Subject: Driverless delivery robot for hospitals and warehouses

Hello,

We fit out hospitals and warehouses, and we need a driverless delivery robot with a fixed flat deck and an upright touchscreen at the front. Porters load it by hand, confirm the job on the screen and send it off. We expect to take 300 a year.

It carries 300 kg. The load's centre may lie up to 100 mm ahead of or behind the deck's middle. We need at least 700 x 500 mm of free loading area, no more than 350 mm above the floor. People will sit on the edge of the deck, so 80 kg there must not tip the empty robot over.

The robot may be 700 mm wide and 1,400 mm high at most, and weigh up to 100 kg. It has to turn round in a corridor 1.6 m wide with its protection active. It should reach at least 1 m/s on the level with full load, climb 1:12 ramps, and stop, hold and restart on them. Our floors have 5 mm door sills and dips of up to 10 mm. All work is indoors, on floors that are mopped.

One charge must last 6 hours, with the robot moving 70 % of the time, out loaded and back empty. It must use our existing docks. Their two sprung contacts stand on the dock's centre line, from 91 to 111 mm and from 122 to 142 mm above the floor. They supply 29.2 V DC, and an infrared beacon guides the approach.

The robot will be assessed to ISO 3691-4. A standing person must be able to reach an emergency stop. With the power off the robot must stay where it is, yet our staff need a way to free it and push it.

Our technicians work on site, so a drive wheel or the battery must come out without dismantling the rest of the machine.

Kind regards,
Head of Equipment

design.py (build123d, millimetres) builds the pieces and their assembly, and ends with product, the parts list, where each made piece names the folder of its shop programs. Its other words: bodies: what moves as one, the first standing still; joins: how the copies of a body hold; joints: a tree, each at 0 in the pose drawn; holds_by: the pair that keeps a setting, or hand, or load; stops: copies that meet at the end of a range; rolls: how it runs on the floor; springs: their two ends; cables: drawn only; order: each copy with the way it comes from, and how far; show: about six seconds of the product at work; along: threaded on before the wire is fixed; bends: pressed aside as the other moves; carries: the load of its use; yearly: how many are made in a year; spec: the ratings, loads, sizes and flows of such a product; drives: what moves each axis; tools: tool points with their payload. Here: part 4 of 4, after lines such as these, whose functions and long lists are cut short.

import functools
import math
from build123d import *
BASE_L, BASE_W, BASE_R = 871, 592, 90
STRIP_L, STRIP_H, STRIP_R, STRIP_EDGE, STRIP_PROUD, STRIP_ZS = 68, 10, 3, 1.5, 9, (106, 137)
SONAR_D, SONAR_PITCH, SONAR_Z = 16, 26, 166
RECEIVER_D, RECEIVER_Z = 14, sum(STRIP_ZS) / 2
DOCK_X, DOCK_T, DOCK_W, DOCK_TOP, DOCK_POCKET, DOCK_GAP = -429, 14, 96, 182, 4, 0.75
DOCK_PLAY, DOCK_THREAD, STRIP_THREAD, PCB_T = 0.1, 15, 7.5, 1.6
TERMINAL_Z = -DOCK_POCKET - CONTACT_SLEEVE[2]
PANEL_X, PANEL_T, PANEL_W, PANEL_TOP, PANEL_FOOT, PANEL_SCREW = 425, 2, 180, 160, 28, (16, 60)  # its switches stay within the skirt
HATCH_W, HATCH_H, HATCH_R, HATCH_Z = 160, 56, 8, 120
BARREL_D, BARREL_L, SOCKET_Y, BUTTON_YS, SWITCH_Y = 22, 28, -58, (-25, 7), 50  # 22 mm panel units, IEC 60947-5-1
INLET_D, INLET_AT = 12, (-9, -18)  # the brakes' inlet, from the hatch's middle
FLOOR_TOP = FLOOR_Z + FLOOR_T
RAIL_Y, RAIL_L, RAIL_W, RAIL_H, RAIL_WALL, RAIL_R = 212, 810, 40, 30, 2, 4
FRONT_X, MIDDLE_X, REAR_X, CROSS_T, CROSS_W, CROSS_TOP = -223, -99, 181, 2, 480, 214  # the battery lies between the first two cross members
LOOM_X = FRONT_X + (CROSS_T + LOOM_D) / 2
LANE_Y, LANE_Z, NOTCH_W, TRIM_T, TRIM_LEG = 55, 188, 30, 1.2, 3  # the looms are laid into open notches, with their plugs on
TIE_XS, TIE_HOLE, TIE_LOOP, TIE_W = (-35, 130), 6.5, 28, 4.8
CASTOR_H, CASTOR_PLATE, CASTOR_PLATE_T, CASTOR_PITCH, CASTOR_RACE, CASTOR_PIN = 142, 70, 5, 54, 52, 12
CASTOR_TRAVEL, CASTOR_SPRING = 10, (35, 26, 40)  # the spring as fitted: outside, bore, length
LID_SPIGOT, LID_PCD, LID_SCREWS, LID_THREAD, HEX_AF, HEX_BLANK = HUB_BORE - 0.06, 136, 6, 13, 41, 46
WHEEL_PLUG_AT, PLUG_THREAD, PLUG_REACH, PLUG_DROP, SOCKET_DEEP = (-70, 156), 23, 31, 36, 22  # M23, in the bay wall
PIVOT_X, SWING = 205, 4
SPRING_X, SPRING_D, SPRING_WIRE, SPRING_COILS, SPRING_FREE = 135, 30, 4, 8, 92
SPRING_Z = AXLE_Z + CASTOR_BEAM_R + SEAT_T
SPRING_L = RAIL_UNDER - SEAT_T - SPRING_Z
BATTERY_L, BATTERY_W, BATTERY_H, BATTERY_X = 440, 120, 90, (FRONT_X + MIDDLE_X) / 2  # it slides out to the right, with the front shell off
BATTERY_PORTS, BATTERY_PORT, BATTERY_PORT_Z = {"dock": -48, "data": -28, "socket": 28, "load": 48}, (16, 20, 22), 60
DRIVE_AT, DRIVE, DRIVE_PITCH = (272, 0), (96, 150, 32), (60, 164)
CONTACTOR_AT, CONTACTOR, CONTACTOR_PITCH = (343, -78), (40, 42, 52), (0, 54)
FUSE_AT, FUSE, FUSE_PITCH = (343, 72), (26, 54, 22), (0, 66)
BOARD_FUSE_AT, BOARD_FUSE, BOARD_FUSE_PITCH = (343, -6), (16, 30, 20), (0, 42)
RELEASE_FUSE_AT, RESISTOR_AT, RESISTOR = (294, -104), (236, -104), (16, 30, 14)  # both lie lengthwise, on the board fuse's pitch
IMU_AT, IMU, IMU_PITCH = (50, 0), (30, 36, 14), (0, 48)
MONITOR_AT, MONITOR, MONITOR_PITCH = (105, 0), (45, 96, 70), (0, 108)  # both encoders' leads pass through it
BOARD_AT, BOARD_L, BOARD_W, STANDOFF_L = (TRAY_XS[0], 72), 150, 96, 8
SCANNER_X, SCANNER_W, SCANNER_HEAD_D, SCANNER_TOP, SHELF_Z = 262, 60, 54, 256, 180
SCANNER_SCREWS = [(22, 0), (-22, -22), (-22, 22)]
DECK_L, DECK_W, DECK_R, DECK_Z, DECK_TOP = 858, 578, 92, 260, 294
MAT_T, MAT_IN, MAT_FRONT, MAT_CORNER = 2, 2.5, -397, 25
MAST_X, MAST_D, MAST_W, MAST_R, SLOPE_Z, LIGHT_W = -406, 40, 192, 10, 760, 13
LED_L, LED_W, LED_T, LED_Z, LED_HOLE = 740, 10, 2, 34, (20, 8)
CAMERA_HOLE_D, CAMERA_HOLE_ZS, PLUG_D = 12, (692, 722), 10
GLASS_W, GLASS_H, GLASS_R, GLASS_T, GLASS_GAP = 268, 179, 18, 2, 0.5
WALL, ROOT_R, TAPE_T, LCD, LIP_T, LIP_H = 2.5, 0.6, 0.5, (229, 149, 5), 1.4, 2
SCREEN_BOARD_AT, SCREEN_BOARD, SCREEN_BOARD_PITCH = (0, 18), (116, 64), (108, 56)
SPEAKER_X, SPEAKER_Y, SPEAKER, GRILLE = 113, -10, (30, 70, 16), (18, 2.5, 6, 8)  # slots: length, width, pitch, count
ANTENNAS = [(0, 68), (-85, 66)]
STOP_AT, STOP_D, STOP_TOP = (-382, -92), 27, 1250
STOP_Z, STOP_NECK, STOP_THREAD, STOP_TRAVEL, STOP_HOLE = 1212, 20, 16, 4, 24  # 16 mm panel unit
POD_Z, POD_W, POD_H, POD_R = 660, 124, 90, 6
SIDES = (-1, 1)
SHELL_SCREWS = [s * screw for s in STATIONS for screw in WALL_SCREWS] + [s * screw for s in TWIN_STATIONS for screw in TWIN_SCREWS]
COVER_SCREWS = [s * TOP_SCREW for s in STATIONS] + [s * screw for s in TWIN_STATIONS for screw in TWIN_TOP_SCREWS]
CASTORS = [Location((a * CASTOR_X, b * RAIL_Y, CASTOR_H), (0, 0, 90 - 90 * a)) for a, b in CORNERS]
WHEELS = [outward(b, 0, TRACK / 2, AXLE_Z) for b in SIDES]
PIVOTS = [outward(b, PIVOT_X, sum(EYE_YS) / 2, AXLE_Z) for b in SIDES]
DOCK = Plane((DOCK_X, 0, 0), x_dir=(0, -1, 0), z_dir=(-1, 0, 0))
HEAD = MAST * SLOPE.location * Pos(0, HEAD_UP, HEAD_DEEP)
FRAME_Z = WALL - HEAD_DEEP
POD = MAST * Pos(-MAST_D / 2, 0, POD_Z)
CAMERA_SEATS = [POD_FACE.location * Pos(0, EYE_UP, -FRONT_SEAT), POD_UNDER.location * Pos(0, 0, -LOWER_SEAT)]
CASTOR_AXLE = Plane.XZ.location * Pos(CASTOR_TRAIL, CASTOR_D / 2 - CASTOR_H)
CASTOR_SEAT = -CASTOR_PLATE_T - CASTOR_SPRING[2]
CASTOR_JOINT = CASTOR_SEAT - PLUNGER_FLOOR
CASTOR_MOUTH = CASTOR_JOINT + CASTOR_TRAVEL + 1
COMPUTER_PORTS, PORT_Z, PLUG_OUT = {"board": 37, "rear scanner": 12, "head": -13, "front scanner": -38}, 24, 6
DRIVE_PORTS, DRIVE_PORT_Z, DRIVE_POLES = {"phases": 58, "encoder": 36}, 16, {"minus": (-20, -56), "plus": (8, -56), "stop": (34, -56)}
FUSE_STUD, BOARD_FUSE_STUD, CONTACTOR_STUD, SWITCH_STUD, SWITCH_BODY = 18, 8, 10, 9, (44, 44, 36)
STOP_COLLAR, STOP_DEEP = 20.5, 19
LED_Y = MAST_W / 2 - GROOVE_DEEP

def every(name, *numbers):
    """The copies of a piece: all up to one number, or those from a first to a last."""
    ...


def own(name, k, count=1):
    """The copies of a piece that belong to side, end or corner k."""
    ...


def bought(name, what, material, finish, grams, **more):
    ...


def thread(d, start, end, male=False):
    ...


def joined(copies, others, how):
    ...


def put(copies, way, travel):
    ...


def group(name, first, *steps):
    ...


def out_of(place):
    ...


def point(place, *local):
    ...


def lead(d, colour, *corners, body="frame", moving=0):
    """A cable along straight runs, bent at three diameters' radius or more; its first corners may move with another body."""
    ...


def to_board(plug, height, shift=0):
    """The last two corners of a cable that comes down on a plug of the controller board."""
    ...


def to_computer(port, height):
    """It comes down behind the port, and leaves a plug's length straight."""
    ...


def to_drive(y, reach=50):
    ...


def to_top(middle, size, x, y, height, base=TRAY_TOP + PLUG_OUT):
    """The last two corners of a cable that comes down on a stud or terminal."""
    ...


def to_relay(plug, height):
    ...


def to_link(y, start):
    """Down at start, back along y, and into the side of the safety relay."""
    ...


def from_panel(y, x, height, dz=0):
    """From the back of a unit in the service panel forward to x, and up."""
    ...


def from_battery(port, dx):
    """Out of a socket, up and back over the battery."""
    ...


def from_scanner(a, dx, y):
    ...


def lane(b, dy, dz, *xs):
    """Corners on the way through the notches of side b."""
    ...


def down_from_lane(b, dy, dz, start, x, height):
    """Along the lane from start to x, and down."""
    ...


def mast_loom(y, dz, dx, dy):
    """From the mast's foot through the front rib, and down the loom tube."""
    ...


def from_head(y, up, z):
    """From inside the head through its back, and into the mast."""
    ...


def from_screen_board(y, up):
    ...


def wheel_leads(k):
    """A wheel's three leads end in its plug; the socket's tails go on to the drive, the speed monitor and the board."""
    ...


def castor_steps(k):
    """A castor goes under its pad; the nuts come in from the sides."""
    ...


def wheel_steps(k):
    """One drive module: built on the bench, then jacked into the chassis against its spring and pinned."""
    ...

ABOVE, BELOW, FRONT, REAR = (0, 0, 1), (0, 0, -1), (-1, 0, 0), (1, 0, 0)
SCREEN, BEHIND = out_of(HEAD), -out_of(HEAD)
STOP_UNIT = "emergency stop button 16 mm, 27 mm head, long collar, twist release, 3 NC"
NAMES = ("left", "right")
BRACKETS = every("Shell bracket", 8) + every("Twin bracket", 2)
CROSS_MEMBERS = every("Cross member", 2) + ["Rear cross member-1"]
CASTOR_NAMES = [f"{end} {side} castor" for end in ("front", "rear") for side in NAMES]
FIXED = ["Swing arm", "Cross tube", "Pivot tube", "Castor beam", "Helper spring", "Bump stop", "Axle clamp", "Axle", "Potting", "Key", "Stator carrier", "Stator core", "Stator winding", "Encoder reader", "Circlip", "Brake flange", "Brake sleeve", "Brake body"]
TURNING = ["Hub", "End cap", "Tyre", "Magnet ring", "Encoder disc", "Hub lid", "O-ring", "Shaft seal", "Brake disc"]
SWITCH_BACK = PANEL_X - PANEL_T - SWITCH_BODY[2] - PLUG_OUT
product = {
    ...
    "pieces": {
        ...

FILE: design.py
        **bought("Wheel plug", "hybrid angled plug M23, keyed, 3 x 35 A and 12 signal poles", "zinc", "nickel", 110, threads=[thread(PLUG_THREAD, [0, 0, 4], [0, 0, 14])]),
        **bought("Edge trim", "self-adhesive edge trim, U section for 2 mm sheet, 100 long", "rubber", "black rubber", 2, flexible=True),
        **bought("Light grommet", "push-in rubber grommet with a coned lip, hole 8, bore 5, panel 3", "rubber", "black rubber", 0.4, flexible=True),
        **bought("Cable tie", "push-mount cable tie 4.8 x 150, hole 6.5, panel 2, 220 N", "PA6", "black plastic", 1.4, flexible=True),
        **bought("Mast plug", "hole plug 10 mm, flat head 13, panel 0.8 to 3.2", "PA6", "#e6e7e8 plastic", 0.5, flexible=True),
        **bought("Tray spacer", "aluminium round spacer M4 x 10, plain, outside 8", "aluminium", "aluminium", 1),
        **bought("Battery", "LiFePO4 battery pack 25.6 V 30 Ah, 60 A, with protection board, thermistor, charge counter on CAN and two fused one-way charge ports 20 A", "cells in an aluminium case", "#27508c paint", 7800),
        **bought("Computer", "fanless computer 24 V 25 W, CAN and three Ethernet ports", "aluminium", "black paint", 850),
        **bought("Servo drive", "dual servo drive 24 V, 2 x 15 A, 2 x 35 A peak, CAN, logic supply, quick stop and two-channel safe torque off", "aluminium", "black paint", 480),
        **bought("Contactor", "DC contactor 100 A with a mirror contact, coil 24 V 3 W", "PBT-GF30", "black plastic", 190),
        **bought("Fuse holder", "MIDI fuse 60 A 58 V in a covered holder", "PA6-GF30", "black plastic", 50), **bought("Board fuse", "blade fuse 10 A 58 V in a covered holder", "PA6-GF30", "black plastic", 18),
        **bought("Release fuse", "blade fuse 3 A 58 V in a covered holder", "PA6-GF30", "black plastic", 18), **bought("Precharge resistor", "aluminium-housed resistor 100 ohm, rated for 7 W in free air", "aluminium", "brass", 16),
        **bought("Safety relay", "configurable two-channel safety controller 24 V 4 W, 16 inputs, 6 field-select outputs, link for a speed monitor, feedback loop, instant and delayed contacts 6 A", "PC", "yellow plastic", 300),
        **bought("Speed monitor", "two-axis safe speed and direction monitor 24 V 3 W, an encoder and a Hall input an axis, looped through, link to the safety controller", "PC", "yellow plastic", 220),
        **bought("Inertial unit", "six-axis inertial sensor 5 V 0.2 W", "aluminium", "#c0281e paint", 40),
        **bought("Scanner", "safety laser scanner 270 degrees, 24 V 4 W, 8 field sets chosen by 3 antivalent input pairs, two safety outputs, Ethernet", "aluminium", "black plastic", 220, threads=[thread(4, [*p, 0], [*p, 9]) for p in SCANNER_SCREWS]),
        **bought("Sonar", "ultrasonic sensor pair 40 kHz, 5 V 0.1 W", "FR4", "black plastic", 12), **bought("Dock receiver", "infrared docking sensor 5 V 0.05 W", "PC", "#d0d2d4 plastic", 6),
        **bought("Ring terminal", "insulated ring terminal M4 with a raised barrel, 4 mm2", "copper, tinned", "tin", 1.7),
        **bought("Contact sleeve", "brass round spacer M4 x 12, plain, outside 8, nickel plated", "brass", "nickel", 3.6), **bought("Spring washer", "spring lock washer M4, DIN 127 B, 4.1 x 7.6 x 0.9", "spring steel", "zinc steel", 0.2),
        **bought("Charge socket", "keyed charge socket 22 mm, 2 poles 20 A and 2 interlock poles", "PA6", "black plastic", 25, threads=[thread(BARREL_D, [0, 0, 0], [0, 0, -20], True)]),
        **bought("Reset button", "push button 22 mm, momentary, 24 V 5 A", "stainless steel 304", "stainless steel", 28, threads=[thread(BARREL_D, [0, 0, 0], [0, 0, -20], True)]),
        **bought("Release switch", "key switch 22 mm, key trapped when on, 3 NO 1 NC, 24 V 5 A", "stainless steel 304", "stainless steel", 45, threads=[thread(BARREL_D, [0, 0, 0], [0, 0, -20], True)]),
        **bought("Main switch", "battery main switch 100 A, 22 mm neck", "PA6-GF30", "#c0281e plastic", 110, threads=[thread(BARREL_D, [0, 0, -PANEL_T], [0, 0, 4], True)]),
        **bought("Brake inlet", "DC inlet 12 mm, 24 V 5 A, with a break contact", "PA6", "black plastic", 8, threads=[thread(INLET_D, [0, 0, 0], [0, 0, -20], True)]),
        **bought("Inlet nut", "panel nut M12 x 1", "brass", "nickel", 1, threads=[thread(INLET_D, [0, 0, 0], [0, 0, 3])]),
        **bought("Panel nut", "panel nut M22 x 1", "brass", "nickel", 4, threads=[thread(BARREL_D, [0, 0, 0], [0, 0, 3])]),
        **bought("Stop switch", STOP_UNIT, "PA6", "#d0d2d4 plastic", 10, threads=[thread(STOP_THREAD, [0, 0, 0], [0, 0, -15], True)]), **bought("Stop button", STOP_UNIT, "PA6", "#c0282e plastic", 7),
        **bought("Stop nut", "panel nut M16 x 1", "brass", "nickel", 3, threads=[thread(STOP_THREAD, [0, 0, 0], [0, 0, 3])]),
        **bought("LED strip", "LED strip 24 V 5 W, cyan, self-adhesive", "polyimide", "white plastic", 20),
        **bought("Front camera", "depth camera module 5 V 2 W, USB", "aluminium", "#0c0c0c plastic", 35), **bought("Lower camera", "slim depth camera module 5 V 1.5 W, USB", "aluminium", "#0c0c0c plastic", 18),
        **bought("Touchscreen", "10.1 inch touch display 5 V 4 W with cover glass 268 x 179", "glass", "#0c0c0c plastic", 430),
        **bought("Screen board", "display computer board 12 V 8 W, Wi-Fi, Ethernet, USB, amplifier", "FR4", "green plastic", 70),
        **bought("Speaker", "box loudspeaker 70 x 30, 8 ohm 5 W", "ABS", "black plastic", 30), **bought("Antenna", "self-adhesive Wi-Fi antenna", "FR4", "black plastic", 1),
        # The screws of wheels, rockers, posts, mast and head are set with medium threadlocker; those of the clamps and the mast take 18 N m.
        **{name: {"bought": size, **({} if "INSERT" in size else {"finish": "zinc steel"})} for size, names in {
            "ISO4762 M10x20": ["Post screw"], "ISO4762 M8x30": ["Mast screw", "Clamp screw"], "ISO4762 M8x20": ["Castor screw"],
            "ISO4762 M4x20": ["Terminal screw"], "ISO4762 M4x10": ["Scanner screw", "Pod screw"], "ISO4762 M4x8": ["Unit screw", "Strap screw"],
            "ISO7380 M5x16": ["Insulator screw"], "ISO7380 M5x12": ["Shelf screw", "Foot screw", "Tongue screw", "Head screw", "Brake screw"], "ISO7380 M5x8": ["Keeper screw"],
            "ISO7380 M4x16": ["Lid screw", "Tray screw", "Strip screw"], "ISO7380 M3x10": ["Sensor screw"], "ISO7380 M3x8": ["Deck screw", "Bezel screw", "Camera screw"], "ISO7380 M3x6": ["Board screw"],
            "ISO7380 M2.5x6": ["Reader screw"], "ISO10642 M3x8": ["Shell screw", "Cover screw"],
            "ISO7040 M8": ["Castor nut"], "CLINCH M5": ["Chassis nut", "Foot nut"], "CLINCH M4": ["Tray nut"], "STANDOFF M3x8": ["Standoff"],
            "INSERT M4x6": ["Pod insert"], "INSERT M3x5": ["Bezel insert"],
        }.items() for name in names},
    },
    "bodies": {
        "frame": ["Floor plate-1"],
        **{f"{side} arm": [c for name, count in [*[(n, 1) for n in FIXED], ("Bush", 2), ("Clamp screw", 4), ("Reader screw", 2), ("Bearing inner ring", 2), ("Brake dowel", 2), ("Brake screw", 3)] for c in own(name, k, count)]
           + own("Spring seat", k, 2)[:1] for k, side in enumerate(NAMES)},
        **{f"{side} wheel": [c for name, count in [*[(n, 1) for n in TURNING], ("Bearing outer ring", 2), ("Lid screw", LID_SCREWS)] for c in own(name, k, count)] for k, side in enumerate(NAMES)},
        **{f"{name} plunger": own("Castor plunger", k) for k, name in enumerate(CASTOR_NAMES)},
        **{name: own("Castor fork", k) for k, name in enumerate(CASTOR_NAMES)},
        **{f"{name} wheels": own("Castor wheel", k) for k, name in enumerate(CASTOR_NAMES)},
        "stop button": ["Stop button-1"],
    },
    "joins": [
        # The chassis and the deck are MIG welded in stitches, the rockers all round; the deck's rim is ground flush.
        *joined(["Floor plate-1"], CROSS_MEMBERS + BRACKETS + [c for name in ("Bay wall", "Splash wall", "Pivot eye", "Pivot lug") for c in every(name, 2)] + every("Castor pad", 4) + every("Castor gusset", 4), "weld"),
        *joined(CROSS_MEMBERS, every("Side rail", 2), "weld"), *joined(CROSS_MEMBERS[1:] + ["Stop beam-1"], every("Bay wall", 2), "weld"),
        *joined(CROSS_MEMBERS[:1], every("Castor gusset", 2) + ["Loom tube-1"], "weld"), *joined(CROSS_MEMBERS[2:], every("Splash wall", 2) + every("Pivot eye", 2) + every("Pivot lug", 2), "weld"),
        *[[f"{a}-{k}", f"{b}-{k}", "weld"] for k in (1, 2) for a, b in (
            ("Pivot lug", "Side rail"), ("Twin bracket", "Side rail"), ("Pivot eye", "Splash wall"),
            ("Cross tube", "Swing arm"), ("Cross tube", "Castor beam"), ("Pivot tube", "Castor beam"),
        )],
        *[join for k in range(len(CASTORS)) for join in joined(own("Castor gusset", k), own("Castor pad", k) + own("Side rail", k % 2), "weld")],
        *[[f"Splash wall-{k}", f"Castor pad-{2 + k}", "weld"] for k in (1, 2)],
        *[[seat, holder, "weld"] for k in range(2) for seat, holder in zip(own("Spring seat", k, 2), own("Castor beam", k) + own("Side rail", k))],
        *joined(["Deck sheet-1"], ["Deck rim-1"] + every("Deck beam", 2) + every("Deck rib", 4), "weld"),
        *joined(every("Deck beam", 2), every("Deck rib", 4) + ["Mast foot-1"], "weld"), ["Mast foot-1", "Deck rib-1", "weld"],  # both seams of the mast's foot run full length
        *[join for k in range(2) for join in [
            *joined([CROSS_MEMBERS[2 * k]], own("Chassis nut", k, 2), "press"), *joined(own("Pivot tube", k), own("Bush", k, 2), "press"),
            *joined(own("Axle", k), own("Key", k) + own("Stator carrier", k), "press"), *joined(own("Stator carrier", k), own("Stator core", k), "press"), *joined(own("Axle", k), own("Potting", k), "glue"),
            *joined(own("Bay wall", k), own("Cable tie", k, len(TIE_XS)), "snap"), *joined(own("Battery strap", k), own("Battery pad", k), "glue"),
            *joined(own("Axle", k), own("Circlip", k), "snap"), *joined(own("Brake flange", k), own("Brake dowel", k, 2) + own("Brake sleeve", k), "press"),
            *joined(own("Hub", k), own("Bearing outer ring", k, 2)[:1] + own("End cap", k), "press"), *joined(own("Hub lid", k), own("Bearing outer ring", k, 2)[1:] + own("Shaft seal", k), "press"),
            *joined(own("Hub", k), own("Tyre", k) + own("Magnet ring", k) + own("Encoder disc", k), "glue"),
        ]],
        *[join for k, member in enumerate(CROSS_MEMBERS) for join in joined([member], own("Edge trim", k, 2), "glue")], *joined(["Service panel-1"], every("Foot nut", 2), "press"),
        *joined(["Computer tray-1"], every("Tray nut", 4) + every("Standoff", 6), "press"), *joined(["Drive tray-1"], every("Tray nut", 5, 20), "press"), *joined(["Head frame-1"], every("Standoff", 7, 10), "press"),
        ["Deck rib-1", "Loom sleeve-1", "press"], *joined(["Loom tube-1"], every("Loom sleeve", 2, 3), "press"), *joined(["Camera bracket-1"], every("Camera sleeve", 2), "press"),
        *joined(["Mast-1"], every("Mast plug", 4) + every("Light grommet", 2), "snap"),
        *joined(["Pod-1"], every("Pod insert", 4), "press"), *joined(["Bezel-1"], every("Bezel insert", 6), "press"),  # the knurled inserts are melted in
        ["Mat-1", "Deck sheet-1", "glue"], *joined(["Mast-1"], every("LED strip", 2), "glue"), *joined(["Pod-1"], ["Front window-1", "Lower window-1"], "glue"),
        *joined(["Head back-1"], every("Speaker", 2) + every("Antenna", 2), "glue"), *joined(["Screen tape-1"], ["Bezel-1", "Touchscreen-1"], "glue"),
    ],
    "joints": [
        *[{"name": f"{side} suspension", "type": "hinge", "on": "frame", "moves": f"{side} arm", "at": point(PIVOTS[k], 0, 0), "axis": [0, -1, 0], "range": [-SWING, SWING]} for k, side in enumerate(NAMES)],
        *[{"name": f"{side} wheel", "type": "hinge", "on": f"{side} arm", "moves": f"{side} wheel", "at": point(WHEELS[k], 0, 0), "axis": [0, -1, 0]} for k, side in enumerate(NAMES)],
        *[{"name": f"{name} travel", "type": "slide", "on": "frame", "moves": f"{name} plunger", "at": point(CASTORS[k], 0, 0, CASTOR_MOUTH), "axis": ABOVE, "range": [0, CASTOR_TRAVEL]} for k, name in enumerate(CASTOR_NAMES)],
        *[{"name": f"{name} swivel", "type": "hinge", "on": f"{name} plunger", "moves": name, "at": point(CASTORS[k], 0, 0, CASTOR_JOINT), "axis": ABOVE} for k, name in enumerate(CASTOR_NAMES)],
        *[{"name": f"{name} axle", "type": "hinge", "on": name, "moves": f"{name} wheels", "at": point(CASTORS[k] * CASTOR_AXLE, 0, 0), "axis": [0, -1, 0]} for k, name in enumerate(CASTOR_NAMES)],
        {"name": "stop", "type": "slide", "on": "frame", "moves": "stop button", "at": [*STOP_AT, STOP_TOP], "axis": BELOW, "range": [0, STOP_TRAVEL], "holds_by": ["Stop button-1", "Stop switch-1"]},
    ],
    "stops": [
        *[{"joint": f"{side} suspension", "at": a * SWING, "between": pair} for k, side in enumerate(NAMES)
          for a, pair in zip(SIDES, (own("Helper spring", k) + ["Stop beam-1"], own("Bump stop", k) + own("Castor pad", 2 + k)))],
        *[{"joint": f"{name} travel", "at": end, "between": own("Castor plunger", k) + own("Castor plate", k)} for k, name in enumerate(CASTOR_NAMES) for end in (0, CASTOR_TRAVEL)],
    ],
    # The frame stands on its four castors, and each tyre is pressed down by its own spring, whatever the floor's twist.
    # Empty, the castors stay at full height; the payload lowers the frame on them, until the helper springs pass a share of it to the tyres.
    "springs": [
        *[{"copy": f"Rocker spring-{k + 1}", "from": [f"{side} arm", [SPRING_X, b * RAIL_Y, SPRING_Z]], "to": ["frame", [SPRING_X, b * RAIL_Y, SPRING_Z + SPRING_L]]} for k, (b, side) in enumerate(zip(SIDES, NAMES))],
        *[{"copy": f"Castor spring-{k + 1}", "from": [f"{name} plunger", point(CASTORS[k], 0, 0, CASTOR_SEAT)], "to": ["frame", point(CASTORS[k], 0, 0, -CASTOR_PLATE_T)]} for k, name in enumerate(CASTOR_NAMES)],
    ],
    "bends": [[helper, "Stop beam-1"] for helper in every("Helper spring", 2)],
    # The rated 15 N m asks 12 kPa of the air gap, and warms the winding by 66 K.
    "drives": [{"joint": f"{side} wheel", "by": own("Stator core", k) + own("Magnet ring", k), "rated": 15, "peak": 35, "speed": 834, "brake": True} for k, side in enumerate(NAMES)],
    "rolls": {"along": FRONT, "wheels": [[f"{side} wheel", f"Tyre-{k + 1}"] for k, side in enumerate(NAMES)] + [[f"{name} axle", *own("Castor wheel", k)] for k, name in enumerate(CASTOR_NAMES)]},
    "tools": [{"on": "Mat-1", "at": [0, 0, DECK_TOP + MAT_T], "payload_kg": 300}],
    "carries": [{"on": ["Mat-1"], "newtons": 2950}],
    # Rails
    #   25.6 V, 60 A: battery's load socket, fuse, main switch, contactor, servo drive and back, in 6 mm2 silicone wire; 2 x 15 A to the motors (2 x 35 A for 3 s).
    #     The precharge resistor lies across the contactor, so that it closes on full capacitors; with the contactor open it passes 0.26 A at most.
    #   25.6 V, 10 A: main switch, board fuse, controller board, in 1.5 mm2; the return is the drive's minus terminal.
    #     The board passes it on to the computer (1 A), the drive's logic and encoders (0.3 A), the safety relay and, through that, the speed monitor and both scanners (0.6 A).
    #   25.6 V safe, 2.2 A: controller board, through a delayed contact of the safety relay, back to both brakes' outputs.
    #   25.6 V release, 3 A: fuse, ahead of the main switch, release fuse, break contact of the brakes' inlet, key switch, third contact of the stop button, safe rail.
    #   12 V, 3 A: the board's step-down converter, for the head (1.5 A).
    #   5 V, 0.1 A: the board's regulator, for sonar, dock receiver and inertial unit. The screen board makes 5 V for screen and cameras.
    #   29.2 V, 15 A: charging strips and charge socket, in 2.5 mm2, each to its own fused one-way port of the battery; both are dead until a charger feeds them.
    # Loads and inputs
    #   Motors: servo drive, 3 x 1.3 mm2 PTFE through the axle. Encoders and Hall sensors: grey ten-core lead through the axle, looped through the speed monitor to the servo drive. Both pass the wheel's plug.
    #   Brakes, 1.1 A each to lift, then pulsed to half: the board's brake outputs, red leads, by the wheel's plug. Light strips, 0.2 A each: the board's fused light output, mast loom.
    #   Safety relay, inputs: two NC contacts of the stop button (by the mast loom and across the board), two safety outputs of each scanner, the reset button,
    #     the contactor's mirror contact (welded, it bars a reset), the key switch's NC contact, the charge socket's interlock and the board's request for the docking field.
    #   Speed monitor: it checks each wheel's encoder against its Hall sensors, and gives the relay both wheels' safe speed and direction by its yellow link.
    #   Safety relay, outputs: at once, the drive's quick stop and the board's stop input; after 1.1 s, or as soon as a wheel leaves the quick stop's ramp, both channels of the drive's
    #     safe torque off, the contactor's coil and the safe rail. Three antivalent pairs in each scanner's yellow lead choose its field; one line tells the board that the docking field is on.
    #   Fields, chosen by the safe speeds, from the skirt: forward 1.3 m to 1.2 m/s, 0.6 m to 0.6 m/s and 0.3 m to 0.3 m/s; backward 0.3 m to 0.3 m/s; a ring 0.2 m outside the swept circle
    #     on the spot; at rest, the slot under the deck. After 10 mm of travel the leading end's field is on, so that it can back away but not creep on. A faster wheel is a stop.
    #   Docking field, forward or backward: the leading end is cut back to the skirt, and the sides stay watched. It is granted on request, under 0.1 m/s (2 J) and for 20 s; the lights flash.
    #     A field's stop clears 2 s after the field; the stop button and a fault need the reset button.
    #   Release switch, for pushing: its key stops the drive, feeds the safe rail and grounds both brakes' coils, with the main switch off or the board dead.
    #     The stop button still sets the brakes. If the battery has cut itself off, a fused 24 V pack in the inlet feeds the key switch in its place. The lead from inlet to key switch has two cores: the second joins the pack's minus to the ground of the brakes' coils.
    #   Battery: CAN to the board, with its state of charge, charging current and temperature. Computer and servo drive: the board's supply and CAN plugs.
    #   Scanners and screen board: the computer's Ethernet ports. Cameras: the screen board's USB. The whole mast loom unplugs behind the front shell.
    "cables": [
        *wheel_leads(0), *wheel_leads(1),
        lead(5, "red", *from_battery("load", 3), *down_from_lane(-1, -3, -8, BATTERY_X + BATTERY_PORTS["load"] + 3, 214, 124), *to_top(FUSE_AT, FUSE, 0, -FUSE_STUD, 124)),
        lead(5, "black", *from_battery("load", -3), *lane(-1, 3, -8, BATTERY_X + BATTERY_PORTS["load"] - 3, 216), *to_top(DRIVE_AT, DRIVE, *DRIVE_POLES["minus"], LANE_Z - 8)),
        lead(5, "red", (SWITCH_BACK, SWITCH_Y + SWITCH_STUD, HATCH_Z), (SWITCH_BACK - 22, SWITCH_Y + SWITCH_STUD, HATCH_Z), *to_top(FUSE_AT, FUSE, 0, FUSE_STUD, HATCH_Z + 6)),
        lead(5, "red", (SWITCH_BACK, SWITCH_Y - SWITCH_STUD, HATCH_Z), (SWITCH_BACK - 24, SWITCH_Y - SWITCH_STUD, HATCH_Z), (SWITCH_BACK - 24, SWITCH_Y - SWITCH_STUD, 160), *to_top(CONTACTOR_AT, CONTACTOR, 0, CONTACTOR_STUD, 160)),
        lead(5, "red", *to_top(CONTACTOR_AT, CONTACTOR, 0, -CONTACTOR_STUD, 156)[::-1], *to_top(DRIVE_AT, DRIVE, *DRIVE_POLES["plus"], 156)),
        *[lead(2, "red", *to_top(CONTACTOR_AT, CONTACTOR, -3.5, b * CONTACTOR_STUD, 140)[::-1], *to_top(RESISTOR_AT, RESISTOR, -b * BOARD_FUSE_STUD, 0, 140)) for b in SIDES],
        lead(3, "red", (SWITCH_BACK, SWITCH_Y - SWITCH_STUD, HATCH_Z - 3), (370, SWITCH_Y - SWITCH_STUD, HATCH_Z - 3), *to_top(BOARD_FUSE_AT, BOARD_FUSE, 0, BOARD_FUSE_STUD, HATCH_Z - 3)),
        lead(3, "red", *to_top(BOARD_FUSE_AT, BOARD_FUSE, 0, -BOARD_FUSE_STUD, 136)[::-1], (222, LANE_Y - 8, 136), *down_from_lane(1, -8, -2.5, 222, FRONT_X - 48, 146), *to_board("supply", 146)),
        lead(3, "black", *to_top(DRIVE_AT, DRIVE, DRIVE_POLES["minus"][0], DRIVE_POLES["minus"][1] + 5, 131)[::-1], (214, LANE_Y - 4, 131), *down_from_lane(1, -4, -2.5, 214, FRONT_X - 42, 152), *to_board("supply", 152, 3)),
        lead(3, "red", *to_top(FUSE_AT, FUSE, -4, FUSE_STUD, 148)[::-1], *to_top(RELEASE_FUSE_AT, BOARD_FUSE, -BOARD_FUSE_STUD, 0, 148)),
        lead(3, "red", *from_panel(INLET_AT[0] - 3, 378, 144, INLET_AT[1]), *to_top(RELEASE_FUSE_AT, BOARD_FUSE, BOARD_FUSE_STUD, 0, 144)),
        lead(3, "red", *from_panel(INLET_AT[0] + 3, 383, HATCH_Z, INLET_AT[1])[:2], *from_panel(BUTTON_YS[1] - 5, 383, HATCH_Z)[1::-1]),
        lead(4, "red", *from_panel(BUTTON_YS[1], 372, 168, -4), (240, LANE_Y + 8, 168), *lane(1, 8, -2.5, 205), *to_board("release", LANE_Z - 2.5)),
        lead(5, "yellow", *to_relay("board", LANE_Z - 2.5)[::-1], *down_from_lane(1, 2, -2.5, 205, FRONT_X - 22, 140), *to_board("relay", 140)),
        lead(4, "yellow", *to_relay("drive", 180)[::-1], (DRIVE_AT[0] + DRIVE_POLES["stop"][0], 45, 180), *to_top(DRIVE_AT, DRIVE, *DRIVE_POLES["stop"], 180)),
        lead(4, "yellow", *to_relay("contactor", 178)[::-1], (322, 60, 178), (CONTACTOR_AT[0] - 14, 0, 116), (CONTACTOR_AT[0] - 14, CONTACTOR_AT[1] + CONTACTOR[1] / 2, 116)),
        *[lead(3, "grey", *from_panel(y, 384, z, 4), *to_relay(plug, z)) for plug, y, z in (("reset", BUTTON_YS[0], 186), ("release", BUTTON_YS[1] + 4, 192), ("charge socket", SOCKET_Y, 204))],
        *[lead(4, colour, *from_panel(SOCKET_Y + dy, 376, LANE_Z - 2.5, -2), *lane(-1, dy - 3, -2.5, BATTERY_X + BATTERY_PORTS["socket"] - dy), *from_battery("socket", -dy)[::-1]) for colour, dy in (("black", -2.2), ("red", 2.2))],
        *[lead(4, colour, point(DOCK.location, 21.7, z, TERMINAL_Z - 3.35), point(DOCK.location, 66 - 10 * k, z, TERMINAL_Z - 3.35), point(DOCK.location, 66 - 10 * k, LANE_Z - 8, TERMINAL_Z - 3.35),
               *lane(-1, dy, -8, FRONT_X - 80, BATTERY_X + BATTERY_PORTS["dock"] + dy), *from_battery("dock", dy)[::-1]) for k, (colour, z, dy) in enumerate(zip(("black", "red"), STRIP_ZS, (-4, 0.5)))],
        lead(3, "violet", *from_battery("data", 0), *down_from_lane(-1, -8, -2.5, BATTERY_X + BATTERY_PORTS["data"], FRONT_X - 46, 132), *to_board("battery", 132)),
        lead(4, "violet", *to_drive(0, 18)[::-1], (200, 0, 128), (200, 8 - LANE_Y, 146), *down_from_lane(-1, 8, -2.5, 200, FRONT_X - 40, 140), *to_board("drive", 140)),
        lead(4, "violet", *to_computer("board", 124)[::-1], *to_board("computer", 124)),
        lead(5, "yellow", *to_top(MONITOR_AT, MONITOR, 0, 0, LANE_Z - 8, FLOOR_TOP + PLUG_OUT)[::-1], *lane(1, 0, -8, MONITOR_AT[0], 200), *to_link(62, 200)),
        lead(5, "yellow", *from_scanner(1, 2, 70), *to_relay("rear scanner", SHELF_Z + 16)),
        lead(4, "blue", *from_scanner(1, -5, LANE_Y - 2), *down_from_lane(1, -2, 8, FRONT_X + 20, FRONT_X - 14, 134)[1:], *to_computer("rear scanner", 134)),
        lead(5, "yellow", *from_scanner(-1, 5, 2 - LANE_Y), *lane(-1, 2, 8, BATTERY_X - 25), *lane(1, 4, 7, BATTERY_X + 25, 200), *to_relay("front scanner", LANE_Z + 7)),
        lead(4, "blue", *from_scanner(-1, -5, -72), (-SCANNER_X - 5, -72, 138), *to_computer("front scanner", 138)),
        *[lead(3, "grey", point(DOCK.location, 0, z, -DOCK_T - PCB_T - PLUG_OUT), point(DOCK.location, 0, z, -45), *to_board(plug, z)) for plug, z in (("sonar", SONAR_Z), ("receiver", RECEIVER_Z))],
        lead(3, "grey", *to_top(IMU_AT, IMU, 0, 0, 150, FLOOR_TOP)[::-1], *lane(-1, 1, 3, IMU_AT[0]), *down_from_lane(-1, 1, 3, 0, FRONT_X - 90, 144)[1:], *to_board("inertial", 144)),
        lead(4, "black", *from_screen_board(-5, 3), *mast_loom(-5, 0, -4.5, -3.5), *down_from_lane(1, -5, -8, LOOM_X - 4.5, FRONT_X - 76, 140), *to_board("head", 140)),
        lead(4, "blue", *from_screen_board(0, 3), *mast_loom(0, 0, 1, -0.5), *down_from_lane(-1, 5.5, -8, LOOM_X + 1, FRONT_X - 18, 150), (FRONT_X - 18, -56, 140), *to_computer("head", 128)[1:]),
        lead(5, "yellow", (*STOP_AT, STOP_Z - STOP_DEEP), (*STOP_AT, STOP_Z - STOP_DEEP - 15), point(HEAD, 60, 10, -18), *from_head(5, 3, -18), *mast_loom(5, 0, 4, 3.5), *down_from_lane(1, 6, -8, LOOM_X + 4, FRONT_X - 15, 142), *to_board("stop", 112)),
        *[lead(2, "white", (MAST_X, b * (LED_Y + LED_T), DECK_TOP + LED_Z), (MAST_X, b * (LED_Y + 5.2), DECK_TOP + LED_HOLE[0] - 1), (MAST_X, b * 30, DECK_TOP + LED_HOLE[0]), (MAST_X + 3, b * 2, DECK_TOP + LED_HOLE[0]),
               *mast_loom(b * 2, -5, b - 1.5, 4 + b), *down_from_lane(1, b - 0.5, -8, LOOM_X + b - 1.5, FRONT_X - 62 + b, 156), *to_board("light", 156, b)) for b in SIDES],

        *[lead(3, "black", *from_screen_board(y, -4)[:3], (MAST_X + 7, y / 4, DECK_TOP + z), point(POD, x, 0, z - POD_Z)) for y, z, x in zip((-4, 4), CAMERA_HOLE_ZS, (-20.3, -21.4))],
        *[lead(2, "red", point(HEAD, a * SCREEN_BOARD[0] / 2, SCREEN_BOARD_AT[1], -35), point(HEAD, a * 75, SCREEN_BOARD_AT[1], -35), point(HEAD, a * 85, 0, -38), point(HEAD, a * (SPEAKER_X - SPEAKER[0] / 2), 0, -38)) for a in SIDES],
        *[lead(1.2, "black", point(HEAD, x, y, FRAME_Z + 0.8), point(HEAD, x, y, -32), point(HEAD, x / 2, 42, -32), point(HEAD, x / 2, 42, FRAME_Z + STANDOFF_L + PCB_T)) for x, y in ANTENNAS],
        lead(1, "orange", point(HEAD, 32, 20, FRAME_Z + STANDOFF_L + PCB_T), point(HEAD, 32, 20, -22), point(HEAD, 32, 45, -22), point(HEAD, 32, 45, -GLASS_T - LCD[2])),
    ],
    "order": [
        {"put": ["Floor plate-1"]}, put(CROSS_MEMBERS, ABOVE, 50), put(every("Bay wall", 2) + every("Splash wall", 2), ABOVE, 170), put("Stop beam-1", (0, 1, 0), 230), put(every("Pivot eye", 2) + every("Pivot lug", 2), ABOVE, 160),
        put("Loom tube-1", REAR, 50), put(every("Castor pad", 4), ABOVE, 110), put(every("Shell bracket", 8), ABOVE, 50), put(every("Castor gusset", 4), ABOVE, 160), put(every("Side rail", 2), ABOVE, 80), put(every("Twin bracket", 2), ABOVE, 50),
        put(["Spring seat-2", "Spring seat-4"], BELOW, 150),
        *[group(f"rocker {k}", f"Castor beam-{k + 1}", put(own("Pivot tube", k) + own("Cross tube", k), (0, -b, 0), 40), put(own("Swing arm", k), (0, -b, 0), 50), put(own("Spring seat", k, 2)[0], ABOVE, 20)) for k, b in enumerate(SIDES)],
        group("deck frame", "Deck beam-1", put(every("Deck rib", 4), (0, 1, 0), 50), put("Deck beam-2", (0, 1, 0), 50), put("Mast foot-1", FRONT, 70), put("Deck sheet-1", ABOVE, 30), put("Deck rim-1", BELOW, 50)),
        *[put(own("Chassis nut", k, 2), (-a, 0, 0), 15) for k, a in enumerate(SIDES)], put(every("Edge trim", 6), ABOVE, 50), *[put(own("Cable tie", k, len(TIE_XS)), (0, -b, 0), 15) for k, b in enumerate(SIDES)],
        put("Loom sleeve-2", BELOW, 35), put("Loom sleeve-3", ABOVE, 35), put(every("Post", 4), ABOVE, 20), put(every("Post screw", 4), BELOW, 190),  # a ratchet reaches these four from the side, to free the deck
        *[step for k in range(len(CASTORS)) for step in castor_steps(k)], *wheel_steps(0), *wheel_steps(1),
        put("Battery-1", (0, 1, 0), 540), *[group(f"strap {k}", f"Battery strap-{k + 1}", put(own("Battery pad", k), BELOW, 100)) for k in range(2)],
        *[{"put": [f"@strap {k}"], "path": [[0, 0, 10], [0, b * 110, 0]]} for k, b in enumerate(SIDES)], put(every("Strap screw", 4), ABOVE, 20),
        group("computer", "Computer tray-1", put(every("Tray nut", 4) + every("Standoff", 6), BELOW, 15), put(["Computer-1", "Controller board-1"], ABOVE, 30), put(every("Unit screw", 4) + every("Board screw", 6), ABOVE, 50)),
        group("drive", "Drive tray-1", put(every("Tray nut", 5, 20), BELOW, 15), put(["Servo drive-1", "Contactor-1", "Fuse holder-1", "Board fuse-1", "Release fuse-1", "Precharge resistor-1", "Safety relay-1"], ABOVE, 30),
              put(every("Unit screw", 5, 20), ABOVE, 100)),
        put(every("Tray spacer", 8), ABOVE, 20), *[{"put": [tray], "path": [[0, 0, 10], [a * 260, 0, 0]]} for tray, a in zip(("@computer", "@drive"), SIDES)], put(every("Tray screw", 8), ABOVE, 25),
        put(["Inertial unit-1", "Speed monitor-1"], ABOVE, 170), put(every("Unit screw", 21, 24), ABOVE, 80),
        *[step for k, (a, bracket) in enumerate(zip(SIDES, ("Front scanner bracket-1", "Scanner bracket-1")))
          for step in (group(f"scanner {k}", bracket, put(own("Scanner", k), ABOVE, 20), put(own("Scanner screw", k, 3), BELOW, 50)), put(f"@scanner {k}", (a, 0, 0), 250), put(own("Shelf screw", k, 2), (a, 0, 0), 20))],
        group("dock", "Contact insulator-1", put(every("Charging strip", 2), FRONT, 15), put(every("Contact sleeve", 2) + ["Sonar-1", "Dock receiver-1"], REAR, 30), put(every("Strip screw", 4) + every("Sensor screw", 4), REAR, 25),
              *[put(every(name, 2), REAR, 25) for name in ("Ring terminal", "Spring washer", "Terminal screw")]),
        put("@dock", FRONT, 60), put(every("Insulator screw", 2), BELOW, 25),
        group("panel", "Service panel-1", put(every("Foot nut", 2), ABOVE, 10), put(["Charge socket-1", "Reset button-1", "Release switch-1", "Brake inlet-1"], REAR, 35), put(every("Panel nut", 3) + ["Inlet nut-1"], FRONT, 35), put("Main switch-1", FRONT, 20), put("Panel nut-4", REAR, 15)),
        put("@panel", REAR, 70), put(every("Foot screw", 2), BELOW, 20),
        put("Top cover-1", ABOVE, 50), put(every("Cover screw", len(COVER_SCREWS)), ABOVE, 15),
        group("frame of the head", "Head frame-1", put(every("Standoff", 7, 10), BEHIND, 15)),
        group("head", "Head back-1", put("@frame of the head", SCREEN, 60), put(every("Speaker", 2) + every("Antenna", 2), SCREEN, 60), put(["Stop switch-1", "Stop button-1"], ABOVE, 50),
              {"put": ["Stop nut-1"], "path": [[0, 0, -16.3], [-16, 0, 0], [round(60 * v, 3) for v in SCREEN]]}),
        group("screen", "Bezel-1", put(every("Bezel insert", 6), BEHIND, 10), put("Screen tape-1", SCREEN, 10), put("Touchscreen-1", SCREEN, 20)),
        group("pod", "Pod-1", put(every("Pod insert", 4), REAR, 10), put("Front window-1", FRONT, 10), put("Lower window-1", REAR, 45)),
        group("mast", "Mast-1", *[put(own("LED strip", k) + own("Light grommet", k), (0, b, 0), 15) for k, b in enumerate(SIDES)], put(["Left light guide-1", "Right light guide-1"], ABOVE, 850), put("Head bracket-1", ABOVE, 150),
              put("Camera bracket-1", FRONT, 30), put(every("Tongue screw", 4), FRONT, 45), put(every("Camera sleeve", 2), FRONT, 45),
              *[step for k, name in enumerate(("Front camera-1", "Lower camera-1")) for step in (put(name, out_of(CAMERA_SEATS[k]), 20), put(own("Camera screw", k, 2), out_of(CAMERA_SEATS[k]), 20))],
              put("@pod", FRONT, 50), put(every("Pod screw", 4), REAR, 60), put(every("Mast plug", 4), REAR, 15), put("@head", SCREEN, 60), put(every("Head screw", 4), SCREEN, 60), put("Screen board-1", SCREEN, 60), put(every("Board screw", 7, 10), SCREEN, 60),
              put("@screen", SCREEN, 30), put(every("Bezel screw", 6), BEHIND, 45)),
        group("deck", "@deck frame", put("Loom sleeve-1", REAR, 40), put(every("Deck screw", 2), ABOVE, 15), put("@mast", ABOVE, 30), put(every("Mast screw", 4), BELOW, 60)),
        put("@deck", ABOVE, 60), put(every("Post screw", 5, 8), ABOVE, 60), {"put": ["Mat-1"], "path": [[0, 0, 10], [60, 0, 0]]},
        put("Front shell-1", FRONT, 450), put("Rear shell-1", REAR, 450), *[put(name, out_of(place), 15) for name, place in zip(every("Shell screw", len(SHELL_SCREWS)), SHELL_SCREWS)],
    ],
    "show": [
        {"light": True, "seconds": 0.3},
        {"move": {f"{name} swivel": 180 for name in CASTOR_NAMES[:2]}, "seconds": 0.8},
        {"move": {"roll": 700}, "seconds": 1.6},
        {"move": {**{f"{name} swivel": 0 for name in CASTOR_NAMES[:2]}, **{f"{name} swivel": 180 for name in CASTOR_NAMES[2:]}}, "seconds": 0.8},
        {"move": {"roll": 0}, "seconds": 2.4},
        {"move": {"stop": STOP_TRAVEL}, "seconds": 0.4},
    ],
    # Going out loaded and back empty, on the move for 70 % of the time, it draws 126 W from 768 Wh.
    "spec": {"grams": 80000, "size": [None, BASE_W, STOP_TOP], "volts": 25.6, "run_hours": 6, "loads": [{"joint": f"{side} wheel", "newton_metres": 35} for side in NAMES]},
}
